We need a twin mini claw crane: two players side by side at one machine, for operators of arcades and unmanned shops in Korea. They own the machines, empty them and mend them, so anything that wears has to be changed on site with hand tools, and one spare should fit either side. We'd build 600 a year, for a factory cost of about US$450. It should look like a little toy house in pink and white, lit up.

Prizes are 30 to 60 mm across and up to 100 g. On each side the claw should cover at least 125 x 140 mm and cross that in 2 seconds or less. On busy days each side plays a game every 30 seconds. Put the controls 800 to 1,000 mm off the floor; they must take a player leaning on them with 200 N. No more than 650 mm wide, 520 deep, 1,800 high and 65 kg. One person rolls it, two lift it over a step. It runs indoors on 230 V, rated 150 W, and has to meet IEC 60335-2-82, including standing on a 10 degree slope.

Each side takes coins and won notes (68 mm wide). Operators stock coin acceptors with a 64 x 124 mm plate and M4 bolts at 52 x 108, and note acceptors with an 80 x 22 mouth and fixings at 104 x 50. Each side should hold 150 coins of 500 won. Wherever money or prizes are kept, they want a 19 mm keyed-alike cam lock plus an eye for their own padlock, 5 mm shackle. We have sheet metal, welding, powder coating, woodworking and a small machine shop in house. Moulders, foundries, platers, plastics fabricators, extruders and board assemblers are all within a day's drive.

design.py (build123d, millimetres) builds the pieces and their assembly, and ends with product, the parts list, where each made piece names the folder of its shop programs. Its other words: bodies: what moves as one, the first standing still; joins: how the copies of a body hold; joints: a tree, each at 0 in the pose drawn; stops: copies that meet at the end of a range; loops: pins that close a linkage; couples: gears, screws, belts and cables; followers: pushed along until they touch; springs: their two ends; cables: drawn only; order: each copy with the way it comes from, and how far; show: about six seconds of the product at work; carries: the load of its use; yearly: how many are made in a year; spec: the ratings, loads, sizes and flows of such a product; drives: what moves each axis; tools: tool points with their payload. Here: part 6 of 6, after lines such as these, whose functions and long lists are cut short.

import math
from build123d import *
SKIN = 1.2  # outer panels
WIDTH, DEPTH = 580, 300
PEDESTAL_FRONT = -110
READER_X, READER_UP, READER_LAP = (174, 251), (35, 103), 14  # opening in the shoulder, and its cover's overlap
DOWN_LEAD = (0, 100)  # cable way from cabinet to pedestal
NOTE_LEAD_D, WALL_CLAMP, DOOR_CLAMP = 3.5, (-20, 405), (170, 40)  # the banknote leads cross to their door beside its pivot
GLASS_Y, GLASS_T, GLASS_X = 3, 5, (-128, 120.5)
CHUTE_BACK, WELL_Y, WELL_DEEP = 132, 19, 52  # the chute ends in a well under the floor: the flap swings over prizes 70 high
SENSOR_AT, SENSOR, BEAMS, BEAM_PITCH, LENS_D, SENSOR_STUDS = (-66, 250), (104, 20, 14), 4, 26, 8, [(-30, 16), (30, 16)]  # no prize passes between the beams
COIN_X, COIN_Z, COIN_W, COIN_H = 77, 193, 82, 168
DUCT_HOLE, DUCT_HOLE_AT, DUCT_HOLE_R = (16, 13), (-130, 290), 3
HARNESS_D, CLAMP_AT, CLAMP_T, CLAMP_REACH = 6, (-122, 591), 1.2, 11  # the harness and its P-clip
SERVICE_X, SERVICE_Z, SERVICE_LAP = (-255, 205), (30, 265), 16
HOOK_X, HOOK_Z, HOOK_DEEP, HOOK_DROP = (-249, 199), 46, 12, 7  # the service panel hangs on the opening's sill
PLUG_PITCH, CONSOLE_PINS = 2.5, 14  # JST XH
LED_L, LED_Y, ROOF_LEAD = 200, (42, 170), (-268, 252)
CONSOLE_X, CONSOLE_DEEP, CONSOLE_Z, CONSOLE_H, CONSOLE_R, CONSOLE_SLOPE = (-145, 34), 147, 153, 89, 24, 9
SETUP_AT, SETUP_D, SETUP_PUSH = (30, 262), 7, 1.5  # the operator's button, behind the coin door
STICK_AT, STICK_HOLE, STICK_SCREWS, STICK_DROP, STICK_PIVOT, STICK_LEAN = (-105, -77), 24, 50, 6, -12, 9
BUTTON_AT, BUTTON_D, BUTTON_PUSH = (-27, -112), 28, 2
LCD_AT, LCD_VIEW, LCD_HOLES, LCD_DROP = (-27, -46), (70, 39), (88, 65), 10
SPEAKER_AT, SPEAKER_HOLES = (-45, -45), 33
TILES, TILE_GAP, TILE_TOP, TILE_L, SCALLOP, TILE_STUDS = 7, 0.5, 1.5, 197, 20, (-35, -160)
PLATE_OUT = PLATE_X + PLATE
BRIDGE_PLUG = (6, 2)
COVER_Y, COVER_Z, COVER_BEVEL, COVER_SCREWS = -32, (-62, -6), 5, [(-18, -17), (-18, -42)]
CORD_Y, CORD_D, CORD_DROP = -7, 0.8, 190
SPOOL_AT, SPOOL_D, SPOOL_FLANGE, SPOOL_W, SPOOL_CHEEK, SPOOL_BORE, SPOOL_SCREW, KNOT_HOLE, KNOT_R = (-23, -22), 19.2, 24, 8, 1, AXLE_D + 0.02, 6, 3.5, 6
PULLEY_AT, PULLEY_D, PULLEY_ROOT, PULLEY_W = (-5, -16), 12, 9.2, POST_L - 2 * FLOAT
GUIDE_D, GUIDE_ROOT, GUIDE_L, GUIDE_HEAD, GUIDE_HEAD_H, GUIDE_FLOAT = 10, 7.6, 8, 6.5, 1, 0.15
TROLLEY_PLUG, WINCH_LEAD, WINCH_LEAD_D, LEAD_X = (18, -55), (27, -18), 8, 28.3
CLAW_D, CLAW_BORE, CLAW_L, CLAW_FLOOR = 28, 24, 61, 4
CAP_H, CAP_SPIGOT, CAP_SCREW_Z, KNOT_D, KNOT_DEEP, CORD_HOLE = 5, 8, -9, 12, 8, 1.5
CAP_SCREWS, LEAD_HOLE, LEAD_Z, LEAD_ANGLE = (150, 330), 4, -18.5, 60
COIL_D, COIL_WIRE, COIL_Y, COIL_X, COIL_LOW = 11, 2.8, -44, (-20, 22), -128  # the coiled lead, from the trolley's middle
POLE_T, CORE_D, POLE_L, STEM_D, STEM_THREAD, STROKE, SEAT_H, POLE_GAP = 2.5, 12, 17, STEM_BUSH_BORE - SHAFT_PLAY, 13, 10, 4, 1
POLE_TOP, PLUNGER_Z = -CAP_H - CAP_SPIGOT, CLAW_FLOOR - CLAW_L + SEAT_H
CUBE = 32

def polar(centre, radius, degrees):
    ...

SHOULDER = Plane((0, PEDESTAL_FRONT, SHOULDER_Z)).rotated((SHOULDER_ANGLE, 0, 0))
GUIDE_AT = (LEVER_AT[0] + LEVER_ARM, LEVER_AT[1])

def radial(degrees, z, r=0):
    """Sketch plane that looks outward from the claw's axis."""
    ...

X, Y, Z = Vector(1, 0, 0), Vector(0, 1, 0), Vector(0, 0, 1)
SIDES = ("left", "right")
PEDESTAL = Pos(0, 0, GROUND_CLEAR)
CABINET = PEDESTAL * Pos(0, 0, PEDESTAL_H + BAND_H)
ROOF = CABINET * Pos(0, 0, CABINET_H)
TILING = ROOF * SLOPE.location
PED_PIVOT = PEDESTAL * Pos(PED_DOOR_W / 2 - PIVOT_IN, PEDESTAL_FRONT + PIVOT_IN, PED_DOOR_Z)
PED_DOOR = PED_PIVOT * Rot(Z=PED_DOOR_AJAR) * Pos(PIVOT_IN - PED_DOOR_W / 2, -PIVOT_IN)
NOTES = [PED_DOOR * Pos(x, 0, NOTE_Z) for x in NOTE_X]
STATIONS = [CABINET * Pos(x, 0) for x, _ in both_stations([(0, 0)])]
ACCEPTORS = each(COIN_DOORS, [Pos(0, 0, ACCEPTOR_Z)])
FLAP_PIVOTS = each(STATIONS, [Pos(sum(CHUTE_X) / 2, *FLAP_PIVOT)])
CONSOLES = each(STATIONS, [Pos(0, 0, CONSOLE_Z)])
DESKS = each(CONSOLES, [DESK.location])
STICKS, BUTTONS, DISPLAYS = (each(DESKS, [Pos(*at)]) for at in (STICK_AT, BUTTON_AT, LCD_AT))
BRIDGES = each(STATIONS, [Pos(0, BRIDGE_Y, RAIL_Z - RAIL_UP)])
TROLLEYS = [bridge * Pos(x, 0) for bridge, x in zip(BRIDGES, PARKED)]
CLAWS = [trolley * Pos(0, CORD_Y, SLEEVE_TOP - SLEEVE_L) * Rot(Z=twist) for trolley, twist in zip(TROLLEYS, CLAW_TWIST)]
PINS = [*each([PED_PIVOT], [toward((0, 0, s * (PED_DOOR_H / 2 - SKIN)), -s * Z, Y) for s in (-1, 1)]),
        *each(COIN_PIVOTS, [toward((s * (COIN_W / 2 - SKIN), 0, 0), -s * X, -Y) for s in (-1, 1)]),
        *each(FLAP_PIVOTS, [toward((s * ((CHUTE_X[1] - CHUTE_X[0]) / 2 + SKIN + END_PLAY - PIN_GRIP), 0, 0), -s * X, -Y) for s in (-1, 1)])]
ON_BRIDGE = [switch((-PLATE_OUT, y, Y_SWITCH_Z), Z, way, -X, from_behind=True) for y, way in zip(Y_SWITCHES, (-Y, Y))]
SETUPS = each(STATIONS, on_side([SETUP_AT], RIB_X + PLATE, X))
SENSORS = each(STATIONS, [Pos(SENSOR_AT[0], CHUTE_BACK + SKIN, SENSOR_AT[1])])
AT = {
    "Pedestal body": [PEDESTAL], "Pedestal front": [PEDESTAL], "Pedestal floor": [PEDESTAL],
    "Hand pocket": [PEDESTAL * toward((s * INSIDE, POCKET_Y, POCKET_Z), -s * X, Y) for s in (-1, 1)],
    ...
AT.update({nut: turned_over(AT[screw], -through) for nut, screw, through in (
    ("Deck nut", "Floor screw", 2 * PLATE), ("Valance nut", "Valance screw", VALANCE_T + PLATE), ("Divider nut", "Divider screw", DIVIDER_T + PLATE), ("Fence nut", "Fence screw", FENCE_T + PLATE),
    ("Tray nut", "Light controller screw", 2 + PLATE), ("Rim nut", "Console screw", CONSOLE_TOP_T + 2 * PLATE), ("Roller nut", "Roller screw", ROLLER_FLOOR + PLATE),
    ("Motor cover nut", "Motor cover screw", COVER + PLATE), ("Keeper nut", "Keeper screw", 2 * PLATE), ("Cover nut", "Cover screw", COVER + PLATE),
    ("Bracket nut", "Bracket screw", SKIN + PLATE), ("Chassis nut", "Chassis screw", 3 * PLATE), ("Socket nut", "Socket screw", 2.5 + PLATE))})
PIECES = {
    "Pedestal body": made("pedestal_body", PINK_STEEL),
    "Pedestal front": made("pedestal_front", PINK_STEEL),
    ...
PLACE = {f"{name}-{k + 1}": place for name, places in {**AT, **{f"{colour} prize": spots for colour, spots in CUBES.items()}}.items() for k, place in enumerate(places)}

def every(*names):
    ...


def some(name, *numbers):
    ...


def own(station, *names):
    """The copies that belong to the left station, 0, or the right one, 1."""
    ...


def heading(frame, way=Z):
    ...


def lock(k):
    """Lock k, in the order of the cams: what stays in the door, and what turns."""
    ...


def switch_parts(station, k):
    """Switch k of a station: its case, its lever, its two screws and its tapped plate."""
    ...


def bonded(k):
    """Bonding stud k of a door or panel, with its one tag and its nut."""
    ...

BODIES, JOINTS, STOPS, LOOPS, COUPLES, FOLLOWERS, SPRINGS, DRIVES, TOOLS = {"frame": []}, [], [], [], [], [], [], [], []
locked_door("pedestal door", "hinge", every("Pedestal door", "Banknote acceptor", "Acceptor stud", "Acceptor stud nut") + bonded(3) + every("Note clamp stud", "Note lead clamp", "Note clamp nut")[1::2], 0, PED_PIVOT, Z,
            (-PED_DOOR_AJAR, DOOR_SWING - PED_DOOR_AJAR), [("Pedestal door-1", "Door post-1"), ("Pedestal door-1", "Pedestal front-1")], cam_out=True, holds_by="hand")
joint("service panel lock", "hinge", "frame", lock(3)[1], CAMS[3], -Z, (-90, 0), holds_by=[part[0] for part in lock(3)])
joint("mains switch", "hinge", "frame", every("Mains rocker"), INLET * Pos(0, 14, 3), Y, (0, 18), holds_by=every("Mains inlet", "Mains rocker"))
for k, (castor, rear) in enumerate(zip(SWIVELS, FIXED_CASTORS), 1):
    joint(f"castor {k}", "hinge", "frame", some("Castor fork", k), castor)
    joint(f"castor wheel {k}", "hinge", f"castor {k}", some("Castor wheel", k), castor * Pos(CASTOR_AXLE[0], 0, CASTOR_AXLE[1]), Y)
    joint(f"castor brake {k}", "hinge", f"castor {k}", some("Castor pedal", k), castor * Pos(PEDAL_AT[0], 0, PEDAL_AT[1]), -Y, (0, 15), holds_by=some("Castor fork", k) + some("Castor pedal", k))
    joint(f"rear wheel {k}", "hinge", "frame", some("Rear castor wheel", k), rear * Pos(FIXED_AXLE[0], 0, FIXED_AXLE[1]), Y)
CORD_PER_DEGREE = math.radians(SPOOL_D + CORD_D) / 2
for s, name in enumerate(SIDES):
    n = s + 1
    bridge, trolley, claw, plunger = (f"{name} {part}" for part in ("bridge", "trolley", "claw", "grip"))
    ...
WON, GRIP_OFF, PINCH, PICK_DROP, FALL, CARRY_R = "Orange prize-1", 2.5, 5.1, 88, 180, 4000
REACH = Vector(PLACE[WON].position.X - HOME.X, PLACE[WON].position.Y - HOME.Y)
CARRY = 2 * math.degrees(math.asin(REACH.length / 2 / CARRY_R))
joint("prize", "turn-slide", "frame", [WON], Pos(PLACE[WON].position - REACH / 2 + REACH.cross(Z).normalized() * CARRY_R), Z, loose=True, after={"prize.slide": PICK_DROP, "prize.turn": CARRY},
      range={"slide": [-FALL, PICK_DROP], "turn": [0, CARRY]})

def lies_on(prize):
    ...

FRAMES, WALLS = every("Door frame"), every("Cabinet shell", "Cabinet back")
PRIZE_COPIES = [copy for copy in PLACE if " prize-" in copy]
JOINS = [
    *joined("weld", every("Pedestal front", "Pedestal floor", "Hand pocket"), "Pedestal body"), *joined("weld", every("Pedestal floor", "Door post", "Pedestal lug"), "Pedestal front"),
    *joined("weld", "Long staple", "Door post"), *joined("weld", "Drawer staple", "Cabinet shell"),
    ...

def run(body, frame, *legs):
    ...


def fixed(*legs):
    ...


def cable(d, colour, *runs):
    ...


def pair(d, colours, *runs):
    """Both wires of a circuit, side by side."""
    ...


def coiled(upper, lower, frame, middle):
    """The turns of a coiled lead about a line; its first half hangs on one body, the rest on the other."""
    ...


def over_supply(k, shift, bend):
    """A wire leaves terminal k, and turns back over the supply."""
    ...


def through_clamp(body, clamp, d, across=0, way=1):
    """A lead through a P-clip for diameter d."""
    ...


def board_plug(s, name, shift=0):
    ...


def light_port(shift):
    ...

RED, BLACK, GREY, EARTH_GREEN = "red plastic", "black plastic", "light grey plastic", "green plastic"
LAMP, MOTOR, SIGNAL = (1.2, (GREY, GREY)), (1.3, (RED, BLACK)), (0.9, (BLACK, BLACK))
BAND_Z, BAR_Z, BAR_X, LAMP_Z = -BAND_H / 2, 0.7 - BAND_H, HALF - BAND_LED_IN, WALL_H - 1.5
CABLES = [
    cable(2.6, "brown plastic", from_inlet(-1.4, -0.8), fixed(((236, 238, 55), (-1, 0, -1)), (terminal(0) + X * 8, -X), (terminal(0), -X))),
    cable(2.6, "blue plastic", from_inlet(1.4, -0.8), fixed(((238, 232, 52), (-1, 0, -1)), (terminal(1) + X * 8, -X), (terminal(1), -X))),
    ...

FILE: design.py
for s, name in enumerate(SIDES):
    bridge, trolley, claw = (f"{name} {part}" for part in ("bridge", "trolley", "claw"))
    middle, duct = STATIONS[s].position.X, STATIONS[s].position.X + DUCT_HOLE_AT[0]

    def on_bridge(*legs):
        return run(bridge, BRIDGES[s], *legs)

    def on_trolley(*legs):
        return run(trolley, TROLLEYS[s], *legs)

    # Supply, lamps, money and prize sensor
    CABLES += [cable(2.6, colour, over_supply(k, 0, 12), fixed(((120, 222 + 8 * s - 2 * k, 75 + 5 * k - 12 * s), -X), (board_plug(s, "supply", shift), -Z)))
               for colour, k, shift in ((BLACK, 3 + s, 2), (RED, 5 + s, -2))]
    beside, note_clamps = (2 * s - 1) * (NOTE_LEAD_D / 2 + 0.05), AT["Note lead clamp"]
    CABLES += [
        *pair(*LAMP, fixed((light_port(-18 + 5 * s), Z), (((duct + 70) / 2, 225, 205), (-1, 0.5, 0.5)), ((duct - 5.5, 292, 280), Z), ((duct - 5.5, 292, 320), Z), ((duct - 9.5, 292, 560), Z),
                            ((duct - 9.5, 292, 690), Z), ((duct, 220, LAMP_Z - 3), -Y), ((middle - LED_L / 2, LED_Y[1], LAMP_Z), X))),
        *pair(*LAMP, fixed(((middle + LED_L / 2, LED_Y[1], LAMP_Z), X), ((middle + 125, sum(LED_Y) / 2, LAMP_Z), -Y), ((middle + LED_L / 2, LED_Y[0], LAMP_Z), -X))),
        cable(3.5, BLACK, fixed((board_plug(s, "coin"), Z), ((middle + COIN_X - 45, 185, 105), (1, 0.5, 1)), ((middle + COIN_X, 245, 165), Z), ((middle + COIN_X, 190, 225), -Y)),
              run(f"{name} coin door", ACCEPTORS[s], ((0, 95, 0), -Y))),
        cable(NOTE_LEAD_D, BLACK, fixed((board_plug(s, "notes"), Z), ((-60 + 55 * s, 138, 75), (1 - s, -1, 0)), ((6.4 * s - 3.2, DOWN_LEAD[1], 15), -Z), ((6.4 * s - 3.2, DOWN_LEAD[1], -40), -Z),
                                        ((70, 110 + 2 * beside, -90), X), ((215, 110 + 2 * beside, -90), X), ((280, 30, 2 * beside - 95), -Y)),
              through_clamp("frame", note_clamps[0], 2 * NOTE_LEAD_D + 0.2, beside), run("frame", PEDESTAL, ((262, 3 * beside - 35, 260), (-0.3, 0, -1))),
              run("pedestal door", PED_DOOR, ((214, 32, beside - 20), (-1, -0.6, 0.3))), through_clamp("pedestal door", note_clamps[1], 2 * NOTE_LEAD_D + 0.2, beside, -1),
              run("pedestal door", PED_DOOR, ((130, 60, 20 + 2 * beside), Y), ((100, 125, 12 + 2 * beside), -X)), run("pedestal door", NOTES[s], ((22, 122, -120), -X), ((0, 88.2, -120), -Y))),
        cable(3.5, BLACK, fixed((board_plug(s, "sensor"), Z), ((middle + SENSOR_AT[0], 225, 205), Z), ((middle + SENSOR_AT[0], CHUTE_BACK + SKIN + SENSOR[2], SENSOR_AT[1]), -Y))),
    ]

    for across, wire in zip((-2, 2), pair(*SIGNAL, fixed((board_plug(s, "set-up"), Z), ((middle + 12, 170, 235), -Y), ((middle + 4, 55, SETUP_AT[1]), -Y)))):
        CABLES.append(cable(wire["d"], wire["finish"], wire["through"], run("frame", SETUPS[s], ((across, 0, -16), Z))))

    # Console: display, joystick, button, lamps and loudspeaker, each a lead and its return, side by side through the grommet
    ends = [run("frame", CONSOLES[s], ((-9, -19, 46), -X)) + run("frame", DISPLAYS[s], ((0, 30, -LCD_DROP - 9.6), Z)),
            run("frame", CONSOLES[s], ((-20, -45, 38), (-1, -0.7, 0))) + run("frame", STICKS[s], ((20, 0, -26), -X)),
            run("frame", CONSOLES[s], ((0, -60, 44), (-0.5, -1, 0))) + run("frame", BUTTONS[s], ((0, 5, -34), -Y)),
            run("frame", CONSOLES[s], ((4, -70, 36), (0, -1, 0))) + run("frame", BUTTONS[s], ((11, 0, -34), -X)),
            run("frame", CONSOLES[s], ((2, -34, 26), (-1, -1, -0.6)), ((SPEAKER_AT[0] + 15, SPEAKER_AT[1], 17), -X))]
    for pins, (x, z), end in zip(((2, 1), (6, 1), (10, 14), (12, 11), (13, 14)), [(5.8, 47.2), (5.8, 42.8), (10.2, 47.2), (8, 45), (10.2, 42.8)], ends):
        for number, wire in zip(pins, pair(1.8, (GREY, BLACK), run("frame", CONSOLES[s], ((x, 155, z), -Y), ((x, -3, z), -Y)), end)):
            contact = Vector(board_plug(s, "console", PLUG_PITCH * (number - (CONSOLE_PINS + 1) / 2)))
            CABLES.append(cable(wire["d"], wire["finish"], fixed((contact, Z), (contact + Z * 20, Z)), wire["through"]))
    CABLES += pair(*LAMP, run("frame", BUTTONS[s], ((-11, 0, -34), -X)), run("frame", STICKS[s], ((20, -12, -26), -X)))

    # Gantry: up the duct, a loop of conduit to the bridge, and another that hangs behind the claw to the trolley
    socket = -PLATE_OUT - 5
    clamped = through_clamp("frame", AT["Harness clamp"][s], HARNESS_D)
    CABLES += [
        cable(HARNESS_D, "white plastic", fixed((board_plug(s, "gantry"), Z), ((duct + 2, 290, 270), Z), ((duct + 2, 290, 530), Z)), clamped, fixed(((duct, 273, 618), -Y), ((duct + 2, 252, 596), -Z)),
              on_bridge(((socket, BRIDGE_PLUG[0] - 4, -45), Z), ((socket, BRIDGE_PLUG[0] - 4, BRIDGE_PLUG[1] - 4.5), Z))),
        cable(5, "white plastic", on_bridge(((socket, BRIDGE_PLUG[0] + 3, BRIDGE_PLUG[1] - 4.5), -Z), ((socket + 2, 30, -60), (0, 0.5, -1)), ((socket + 6, 50, -133), -Z), ((-82, 50, -166), X)),
              on_trolley(((TROLLEY_PLUG[0], 50, -133), Z), ((TROLLEY_PLUG[0], 48, -82), Z), ((TROLLEY_PLUG[0], 9.5, TROLLEY_PLUG[1]), -Y))),
        *pair(*SIGNAL, on_bridge(((socket, 1, 6.5), Z), ((-116.7, -18.4, 11), -Y))),
        *pair(*SIGNAL, on_bridge(((socket - 2, 8, 6.5), Z), ((socket - 2, 24, 14), Y), ((-116.7, 36.4, 11), Y))),
        *pair(*MOTOR, on_bridge(((socket - 2, 13, 2), Y), ((socket - 4.5, 27, 1.5), Y), ((socket, 48, 0), Y), ((-108, 61, 4), (1, 0.5, 0.4)), ((-99.5, 65.3, 41.6), Z))),
        *pair(*MOTOR, on_trolley(((15, 6, -50.5), Z), ((0, 44, -14), Z), ((0, 44, -4), Z), ((3, 53, 10), Z), ((7, 45.7, 18), -Y))),
        *[wire for k in (-1, 1) for wire in pair(*SIGNAL, on_trolley(((18 + k, 8, -50.5), Z), ((3 * k, 39, -14), Z), ((3 * k, 39, -4), Z), ((9 * k, 40, 1.5), k * X), ((23 * k, 40.2, -0.8), k * X)))],
        *pair(*MOTOR, on_trolley(((12, 7, -50.5), (0, 0.3, 1)), ((-4, 50, -38), (-0.4, 1, 0)), ((-14, 66, -32), (-1, 0, 0.7)), ((-18, 57.2, -27), -Y))),
        *pair(*SIGNAL, on_trolley(((21, 6, -50.5), Z), ((24.5, 10, -26), Z), ((24.7, 3, -18), -Y), ((24.7, -6, -18), -Y), ((23, -13, -26), -Z), ((21.2, -13, -46), -Z), ((21.2, -7, -52), Y))),
        *pair(*SIGNAL, on_trolley(((12.5, 9.5, -55), Y), ((0, 16, -56), -X), ((-23.2, 6, -62), -Y), ((-23.2, -2.6, -62), -Y))),
    ]

    # The claw's coiled lead and its cord
    left, right = COIL_X
    bend = (right - left) / 2
    hang = Spline((left + 3, -24, COVER_Z[0] - 6), (left, COIL_Y, COIL_LOW + bend + 8), (left + bend, COIL_Y, COIL_LOW), (right, COIL_Y, COIL_LOW + bend + 4), (right, COIL_Y + 8, -84))
    CABLES.append(cable(COIL_WIRE, "black rubber", on_trolley(((23.5, 6, -50.5), Z), ((LEAD_X, 14, -28), Z), ((LEAD_X, 4, -18), -Y), ((LEAD_X, -8, -18), -Y), ((10, -23, -24), -X), ((left + 3, -23, -52), -Z)),
                        coiled(trolley, claw, TROLLEYS[s], hang), run(claw, CLAWS[s] * radial(LEAD_ANGLE, LEAD_Z).location, ((0, 0, CLAW_D / 2 + 4), -Z), ((0, 0, CLAW_BORE / 2 - 0.15), -Z))))
    wound, under, over = (SPOOL_D + CORD_D) / 2, (GUIDE_ROOT + CORD_D) / 2, (PULLEY_ROOT + CORD_D) / 2
    cord = [(polar(SPOOL_AT, wound, 90), X), (polar(SPOOL_AT, wound, 0), -Z), (polar(GUIDE_AT, under, 180), -Z), (polar(GUIDE_AT, under, 270), X), (polar(GUIDE_AT, under, 0), Z),
            (polar(PULLEY_AT, over, 180), Z), (polar(PULLEY_AT, over, 90), X), (polar(PULLEY_AT, over, 0), -Z)]
    CABLES.append(cable(CORD_D, "white fabric", on_trolley(*[((x, CORD_Y, z), way) for (x, z), way in cord]), run(claw, CLAWS[s], ((0, 0, POLE_TOP + KNOT_DEEP), -Z))))


def put(members, way=None, travel=None, **more):
    return [{"put": members, **({"from": list(way), "travel": travel} if way else {}), **more}]


def fit(members, travel, way=Z):
    """Steps for copies that each come along an axis of their own."""
    steps = {}
    for copy in members:
        steps.setdefault(tuple(heading(PLACE[copy], way)), []).append(copy)
    return [{"put": same, "from": list(along), "travel": travel} for along, same in steps.items()]


def reach(members, travel, *spots):
    """Steps for copies that go a long way in: from outside by the spots, last first, and home along their own z. None keeps a coordinate."""
    steps = []
    for copy in members:
        moves = [Vector(heading(PLACE[copy])) * travel]
        here = PLACE[copy].position + moves[0]
        for spot in spots:
            there = Vector(*[old if new is None else new for old, new in zip(here, spot)])
            moves, here = moves + [there - here], there
        steps += put([copy], path=[[round(value, 3) for value in move] for move in moves if move.length > 0.01])
    return steps


READER = PEDESTAL * SHOULDER.location * Pos(sum(READER_X) / 2, sum(READER_UP) / 2)
BY_READER = [(READER.position.X, READER.position.Y, None), (None, None, READER.position.Z + 60)]
BY_PEDESTAL_DOOR = [(0, None, PED_PIVOT.position.Z), (None, PEDESTAL_FRONT - 50, None)]
BY_SERVICE_PANEL = [(None, 200, None), (0, None, CABINET.position.Z + sum(SERVICE_Z) / 2), (None, DEPTH + 50, None)]


def together(members, travel, way=Z):
    """The parts of one bought unit."""
    return put(members, heading(PLACE[members[0]], way), travel)


def group(name, steps, way=None, travel=None, **more):
    return [{"group": name, "steps": steps}, *put([f"@{name}"], way, travel, **more)]


def clinched(sheet):
    """A sheet, and the self-clinching nuts that it takes under the press."""
    return put([sheet]) + fit([copy for copy, host, how in JOINS if host == sheet and how == "press" and " nut-" in copy], 8)


def with_nuts(sheets, way, travel):
    return [step for sheet in sheets for step in group(f"{sheet} with nuts", clinched(sheet), way, travel)]


def fit_bond(k):
    return [step for copy in bonded(k) for step in fit([copy], 12)]


def fit_lock(k):
    (barrel, nut), (plug, cam, screw) = lock(k)
    return together([barrel, plug], 25) + fit([nut], 20) + fit([cam], 5, -Z) + fit([screw], 10)


def fit_pins(numbers, *spots):
    return reach(some("Pivot pin", *numbers), 10, *spots) + fit(some("Pin clip", *numbers), 8, -X)


def fit_switches(s, *which):
    steps = []
    for k in which:
        case, lever, screws, plate = switch_parts(s, k)
        steps += put([case, lever], heading(PLACE[plate if k < len(ON_BRIDGE) else screws[0]]), 10) + fit([plate], 6) + fit(screws, 14)
    return steps


def fit_socket(s, k):
    return fit([own(s, "Harness socket")[k]], 10) + fit(own(s, "Socket screw")[2 * k:2 * k + 2], 8) + fit(own(s, "Socket nut")[2 * k:2 * k + 2], 5)


def claw_steps(s):
    links, rivets = own(s, "Link"), own(s, "Link rivet")
    return [*put(own(s, "Claw housing")), *fit(own(s, "Stem bush"), 8, -Z), *fit(own(s, "Link collar"), 30), *fit(own(s, "Collar set screw"), 6), *fit(own(s, "Plunger seat"), 60), *fit(own(s, "Plunger"), 95),
            *fit(own(s, "Claw coil"), 60), *fit(own(s, "Lead sleeve"), 8), *fit(own(s, "Pole piece"), 30),
            *fit(own(s, "Claw cap"), 15), *fit(own(s, "Cap screw"), 8), *fit(own(s, "Finger hub"), 20, -Z), *fit(own(s, "Hub nut"), 8), *fit(own(s, "Finger"), 15, X), *fit(own(s, "Root rivet"), 8),
            *fit(links[::2], 5), *fit(links[1::2], 5, -Z), *fit(rivets, 8),
            *fit(own(s, "Finger sleeve"), 20, Vector(*polar((0, 0), 1, -112)))]  # pushed on along the tips


def winch_steps(s):
    n, screws = s + 1, own(s, "Post screw")
    sleeve = [*put(own(s, "Sleeve bracket")), *fit(own(s, "Stop sleeve"), 35), *fit(own(s, "Sleeve spring"), 15, -Z), *fit(own(s, "Stop disc"), 10, -Z)]
    lever = [*put(own(s, "Slack lever")), *fit(own(s, "Cord guide"), 8), *fit(own(s, "Guide post"), 10), *fit(own(s, "Guide screw"), 8)]
    return [*clinched(f"Winch plate-{n}"), *fit(own(s, "Winch grommet"), 6), *fit(own(s, "Winch post"), 10), *fit(screws[:2], 8),
            *together([own(s, "Gear motor")[1], own(s, "Gear motor shaft")[1]], 20, -Z), *fit(own(s, "Motor screw")[2:], 10), *fit(own(s, "Spool"), 12), *fit(own(s, "Spool screw"), 12),
            *fit(own(s, "Cord pulley"), 12), *fit(some("Thrust washer", 1 + n), 5), *group(f"slack lever {n}", lever, -Y, 15), *fit(own(s, "Lever pin"), 10), *fit(some("Pin clip", len(PINS) + n), 8, -X),
            *group(f"top stop {n}", sleeve, -Y, 20), *fit(own(s, "Bracket screw"), 12), *fit_switches(s, 4), *put(list(switch_parts(s, 5)[:2]), X, 15), *fit([switch_parts(s, 5)[3]], 6), *fit(switch_parts(s, 5)[2], 14),
            *put(own(s, "Cord guard"), -Y, 10), *fit(screws[2:], 8), *fit_socket(s, 1), *put(own(s, "Lead tie"), in_place="tied")]


def trolley_steps(s):
    n, gears = s + 1, own(s, "Trolley gear")
    carriage = [*put(own(s, "Carriage")), *fit(own(s, "Axle bush"), 6)]
    return [*clinched(f"Trolley base-{n}"), *group(f"winch {n}", winch_steps(s), -Z, 65), *group(f"carriage {n}", carriage, Z, 10), *fit(own(s, "Chassis screw"), 40),
            *together([own(s, "Gear motor")[0], own(s, "Gear motor shaft")[0]], 45, -Z), *fit(own(s, "Motor screw")[:2], 10), *fit(own(s, "Trolley axle"), 55, -Z), *fit(gears[:2], 20, -Z), *fit(gears[2:], 12, -Z),
            *fit(own(s, "Hub ring"), 8), *fit(own(s, "Trolley wheel"), 14), *fit(own(s, "Axle clip"), 8, -X), *fit_switches(s, 2, 3), *put(own(s, "Trolley cover"), -Y, 55), *fit(own(s, "Cover screw"), 8)]


def gantry_steps(s):
    n, gears, bushes, nuts, clips = s + 1, own(s, "Bridge gear"), own(s, "Shaft bush"), own(s, "Rod nut"), own(s, "Shaft clip")
    stubs, stub_screws, keeper_screws = (own(s, part) for part in ("Idler stub", "Stub screw", "Keeper screw"))
    keepers = own(s, "Left rail keeper", "Right rail keeper")
    ends = [[*fit([bushes[k]], 6), *fit([stubs[k]], 10), *fit([stub_screws[k]], 10), *with_nuts([keepers[k]], X * (2 * k - 1), 20), *fit(keeper_screws[2 * k:2 * k + 2], 8)] for k in (0, 1)]
    driven = [*clinched(f"Motor plate-{n}"), *ends[0], *together(own(s, "Bridge motor", "Bridge motor shaft"), 35, -Z), *fit(own(s, "Bridge motor screw"), 8), *fit_switches(s, 0, 1), *fit_socket(s, 0)]
    idle = [*put(own(s, "End plate")), *ends[1]]
    return [*group(f"trolley {n}", trolley_steps(s)), *put(own(s, "Trolley rod"), X, 230), *group(f"claw {n}", claw_steps(s), -Z, 20), *group(f"motor plate {n}", driven, -X, 40), *fit(nuts[:2], 10),
            *fit(own(s, "Drive shaft"), 40), *fit(own(s, "Shaft collar"), 30, -Z), *group(f"end plate {n}", idle, X, 30), *fit(nuts[2:], 10), *fit(clips[1:2], 8, -X), *fit(own(s, "Collar screw"), 12),
            *fit(gears[:1], 25, -Z), *fit(gears[1:], 15, -Z), *fit(own(s, "Bridge gear ring"), 8), *fit(own(s, "Bridge wheel", "Bridge idler"), 18), *fit(clips[::2] + own(s, "Idler clip"), 8, -X),
            *put(own(s, "Drive band"), in_place="wound"),  # stretched over the rims
            *put(own(s, "Rail"), Y, 120), *put(own(s, "Motor cover"), Z, 95), *fit(own(s, "Motor cover screw"), 8)]


def console_steps(s):
    n = s + 1
    tub = [*put(own(s, "Console base")), *fit(own(s, "Speaker stud"), 10), *put(own(s, "Console wall"), -Y, 150), *with_nuts(own(s, "Console rim"), heading(DESKS[s]), 10),
           *fit(own(s, "Speaker"), 95), *fit(own(s, "Speaker nut"), 20)]
    desk = [*put(own(s, "Console panel")), *fit(own(s, "Joystick standoff", "Display standoff"), 12, -Z), *together(own(s, "Display board", "Display screen"), 15, -Z), *fit(own(s, "Display screw"), 8),
            *together(own(s, "Joystick base", "Joystick shaft"), 50, -Z), *fit(own(s, "Joystick screw"), 30), *fit(own(s, "Console top"), 45), *together(own(s, "Button bezel", "Button cap"), 50), *fit(own(s, "Button nut"), 45),
            *fit(own(s, "Dust washer"), 40), *fit(own(s, "Joystick ball"), 15)]
    bolts = [step for k, way in enumerate((1, -1)) for step in put(own(s, "Console bolt")[k::2], path=[[0, -40, 0], [15 * way, 0, 0], [0, 0, CONSOLE_H]])]
    return [*group(f"console {n}", tub, -Y, 20), *bolts, *group(f"desk {n}", desk, heading(DESKS[s]), 50), *fit(own(s, "Console screw"), 10)]


def station_steps(s):
    n, hinges = s + 1, list(zip(own(s, "Hinge leaf"), own(s, "Hinge clamp")))
    coin = [*put(own(s, "Coin door")), *fit(own(s, "Coin door staple"), 20, -Y), *fit_bond(3 + n), *fit_lock(n)]
    drawer = [*put(own(s, "Drawer front")), *fit(own(s, "Drawer box"), 10, Y), *fit_lock(n + 3)]
    glass = [*put(own(s, "Clear door")), *fit_lock(n + 5), *[step for pair in hinges for step in put(list(pair), X, 25)]]
    return [*console_steps(s), *put(own(s, "Setup button", "Setup plunger"), path=[[-14, 0, 0], [0, 170, 0], [0, 0, -110], [0, 150, 0]]), *fit(own(s, "Setup nut"), 14),
            *group(f"coin door {n}", coin, -Y, 40), *fit_pins([1 + 2 * n, 2 + 2 * n], *BY_SERVICE_PANEL),
            *together(own(s, "Coin acceptor", "Acceptor lamp"), 100, -Y), *fit(own(s, "Acceptor bolt"), 15), *reach(own(s, "Acceptor nut"), 25, *BY_SERVICE_PANEL), *group(f"drawer {n}", drawer, -Y, 115),
            *put(own(s, "Valance"), -Y, 15), *fit(own(s, "Valance screw"), 12), *fit(own(s, "Door bumper"), 12, -Z), *group(f"clear door {n}", glass, -Y, 30),
            *put(own(s, "Hinge screw"), Y, 15, aside={copy: [0, -GLASS_X[1], 0] for copy in own(s, "Clear door", "Hinge clamp") + sum(lock(n + 5), [])})]  # the door stands open for them


PEDESTAL_STEPS = [
    *put(every("Pedestal body")), *fit(every("Hand pocket"), 10), *fit(some("Note clamp stud", 1), 12), *fit(some("Note lead clamp", 1), 12), *fit(some("Note clamp nut", 1), 12),
    *with_nuts(every("Pedestal floor"), -Z, 25),
    *group("pedestal front", [*put(every("Pedestal front")), *put(every("Door post"), Y, 10), *put(every("Long staple"), -Y, 20), *put(every("Pedestal lug"), Y, 10),
                              *fit(some("Bonding stud", 2), 12)], Z, 600),
    *put(every("Castor shim"), -Z, 15), *[step for s in (0, 1) for unit_parts in (own(s, "Castor plate", "Castor fork", "Castor wheel", "Castor pedal"), own(s, "Rear castor bracket", "Rear castor wheel"))
                                          for step in put(unit_parts, -Z, 15)],
    *fit(every("Castor screw"), 15), *put(every("Ballast plate"), path=[[0, 0, 60], [0, -450, 0]]), *fit(every("Ballast screw"), 15), *fit(some("Grommet", 1), 6), *reach(some("Earth tag", 7, 8) + some("Earth nut", 3), 12, *BY_PEDESTAL_DOOR),
    *fit(every("Band LED bar"), 10), *fit(every("Light band"), 15), *fit(every("Band spacer"), 15),
]
PEDESTAL_DOOR_STEPS = [*put(every("Pedestal door")), *fit(every("Acceptor stud"), 12, -Z), *fit_bond(3), *fit(every("Banknote acceptor"), 25, Y), *fit(every("Acceptor stud nut"), 10), *fit_lock(0),
                       *[step for copy in every("Note clamp stud", "Note lead clamp", "Note clamp nut")[1::2] for step in fit([copy], 12)]]
CABINET_STEPS = [
    *clinched("Cabinet shell-1"), *fit(every("Window stud"), 12, -Z), *with_nuts(FRAMES, Y, 15), *put(every("Staple", "Coin staple"), -Y, 20),
    *put(every("Pivot lug", "Coin door stop", "Console rib", "Drawer sleeve", "Drawer staple"), Y, 25), *put(every("Drawer lid"), Z, 10), *with_nuts(every("Deck"), Y, 300),
    *[step for s in (0, 1) for step in group(f"chute {s + 1}", [*put(own(s, "Chute")), *fit(own(s, "Sensor stud"), 10, -Z), *put(own(s, "Well floor"), -Z, 60)], -Z, 300)],
    *group("cabinet floor", [*clinched("Cabinet floor-1"), *fit(every("Tray standoff"), 12, -Z), *fit(some("Bonding stud", 1), 12)], -Z, WELL_DEEP + 15),
    *with_nuts(some("Left rail bracket", 1, 3) + some("Right rail bracket", 1, 3) + some("Divider post", 1), Y, 15), *put(some("Roof lug", 1, 3), Y, 15),
    *group("cabinet back", [*clinched("Cabinet back-1"), *fit(every("Earth stud", "Mirror stud"), 12, -Z), *fit(every("Clamp stud"), 12), *put(some("Roof lug", 2, 4) + every("Cable duct", "Panel keeper"), -Y, 15), *put(every("Panel staple"), Y, 20),
                            *with_nuts(some("Left rail bracket", 2, 4) + some("Right rail bracket", 2, 4) + some("Divider post", 2), -Y, 15)], Y, 40),
]
TRAY_STEPS = [
    *clinched("Electrics tray-1"), *fit(every("Board standoff"), 10, -Z), *fit(every("Controller board", "Light controller"), 15), *together(every("Power supply", "Terminal cover"), 15),
    *fit(every("Supply washer"), 5), *fit(every("Board screw", "Supply screw", "Light controller screw"), 10),
]
ROOF_STEPS = [
    *put(every("Roof slope")), *with_nuts(every("Fascia"), -Z, 15),
    *put(some("Gable", 1), -X, 10), *put(some("Gable", 2), X, 10), *put(some("Gable diffuser", 1), X, 10), *put(some("Gable diffuser", 2), -X, 10),
    *[step for k in range(TILES) for step in group(f"tile {k + 1}", [
        *put([f"{('Pink', 'White')[k % 2]} tile-{k // 2 + 1}"]), *fit(some("Tile stud", 2 * k + 1, 2 * k + 2), 10),
        *(fit(some("Chimney", k // 4 + 1), 10) + fit(some("Chimney hood", k // 4 + 1), 30) if k % 4 == 1 else [])], heading(TILING), 12)],
    *fit(every("Tile nut"), 10),
]
ORDER = [
    *PEDESTAL_STEPS, *group("cabinet", CABINET_STEPS, Z, WELL_DEEP + 20), *reach(every("Section bolt"), 200, *BY_PEDESTAL_DOOR), *fit(some("Grommet", 2, 3, 4), 6), *fit(every("Deck edging"), 6, -Z),
    *fit(some("Thrust washer", 1), 20, -X), *group("pedestal door", PEDESTAL_DOOR_STEPS, -Y, 100), *fit_pins([1, 2], (None, READER.position.Y, None), *BY_READER),
    *group("reader cover", [*put(every("Reader cover")), *fit(every("Reader stud"), 10, -Z)], heading(READER), 20),
    *put(every("Reader nut"), heading(READER, -Z), 12, aside={copy: [0, -300, 0] for copy in BODIES["pedestal door"] + BODIES["pedestal door lock"]}),  # the door stands open for them
    *put(every("Prize flap"), path=[[0, 40, 0], [0, 0, 740]]), *fit_pins([7, 8, 9, 10], (None, None, FLAP_PIVOTS[0].position.Z + 15), (None, 45, None), (None, None, ROOF.position.Z + 20)),
    *[step for s, sensor in enumerate(SENSORS) for step in put(own(s, "Prize sensor"), path=[[0, 60, 0], [-sensor.position.X, 0, sum(SERVICE_Z) / 2 - SENSOR_AT[1]], [0, 150, 0]])], *fit(every("Sensor nut"), 10),
    *put(some("Side window", 1), path=[[12, 0, 0], [0, 0, 480]]), *put(some("Side window", 2), path=[[-12, 0, 0], [0, 0, 480]]), *put(some("Window strip", 1, 2), X, 10), *put(some("Window strip", 3, 4), -X, 10),
    *reach(every("Harness clamp", "Clamp nut"), 21, (None, None, ROOF.position.Z + 20)), *put(every("Mirror"), -Y, 60), *fit(every("Top strip"), 10), *fit(every("Window nut", "Mirror nut"), 8),
    *put(every("Divider"), Z, 450), *fit(every("Divider screw"), 10),
    *[step for s in (0, 1) for step in group(f"play floor {s + 1}", [*clinched(f"Play floor-{s + 1}"), *fit(own(s, "Fence"), 25), *fit(own(s, "Fence screw"), 8), *fit(own(s, "Fence knob"), 10),
                                                                   *fit(own(s, "Fence knob nut"), 8)], path=[[0, 0, 110], [0, -290, 0]])], *fit(every("Floor screw"), 10),
    *[step for s in (0, 1) for step in group(f"gantry {s + 1}", gantry_steps(s), Z, 320)], *put(every("Rail shim"), Z, 130), *fit(every("Rail screw"), 12),
    *put(some("Stop roller", 1, 2, 5, 6), -Y, 40), *put(some("Stop roller", 3, 4, 7, 8), Z, 130), *fit(every("Roller screw"), 25),
    *group("ceiling", [*put(every("Ceiling")), *fit(every("LED bar"), 10), *fit(some("Grommet", 5), 6)], Z, 15), *group("roof", ROOF_STEPS, Z, 15), *fit(every("Roof screw"), 40),
    *[step for layer in (0, 1) for step in put([prize for prize in PRIZE_COPIES if (" prize-" in lies_on(prize)) == layer], path=[[0, 0, 72 - CUBE * layer], [0, -DEPTH, 0]])],
    *station_steps(0), *station_steps(1),
    *together(every("Mains inlet", "Mains rocker"), 30), *fit(every("Inlet screw"), 12), *reach(every("Inlet nut") + every("Earth tag")[:6] + some("Earth nut", 1, 2), 12, *BY_SERVICE_PANEL),
    *reach(every("Inlet boot"), 30, *BY_SERVICE_PANEL), *put(every("Boot tie"), in_place="tied"),
    *group("electrics", TRAY_STEPS, path=[[0, 0, 30], [0, 170, 0]]), *fit(every("Tray screw"), 100),
    *group("service panel", [*put(every("Service panel")), *put(every("Panel hook"), -Y, 10), *fit_bond(6), *fit_lock(3)], path=[[0, 0, HOOK_DROP + 1], [0, 30, 0]]), *fit(every("Service screw"), 12),
]

SHOW = [
    {"light": True, "move": {"left joystick.tilt": STICK_LEAN, "right joystick.lean": STICK_LEAN}, "seconds": 0.3},
    {"move": {"left bridge": REACH.Y, "left trolley": REACH.X, "right bridge": 130, "right trolley": 110}, "seconds": 1.4},
    {"move": {"left joystick.tilt": 0, "right joystick.lean": 0, "left button": BUTTON_PUSH, "right button": BUTTON_PUSH}, "seconds": 0.2},
    {"move": {"left winch": PICK_DROP / CORD_PER_DEGREE, "right winch": 55 / CORD_PER_DEGREE, "left button": 0, "right button": 0}, "seconds": 1},
    {"move": {"left grip": PINCH, "right grip": STROKE}, "seconds": 0.4},
    {"move": {"left winch": 0, "prize.slide": PICK_DROP, "right winch": 0}, "seconds": 1},
    {"move": {"left bridge": 0, "left trolley": 0, "prize.turn": CARRY, "right bridge": 0, "right trolley": 0}, "seconds": 1.4},
    {"move": {"left grip": 0, "right grip": 0}, "seconds": 0.3},
    {"move": {"prize.slide": -FALL}, "seconds": 0.5},
]

product = {
    "name": "Twin mini claw crane", "yearly": 600, "pieces": PIECES, "bodies": BODIES, "joins": JOINS, "joints": JOINTS, "stops": STOPS, "loops": LOOPS, "couples": COUPLES,
    "followers": FOLLOWERS, "springs": SPRINGS, "cables": CABLES, "order": ORDER, "show": SHOW, "drives": DRIVES, "tools": TOOLS,
    "carries": [{"on": ["Console top-1"], "newtons": 200}],  # a player leans on the console
    "spec": {"size": [WIDTH, None, 1600], "grams": 56000, "volts": 230, "watts": 150},
}
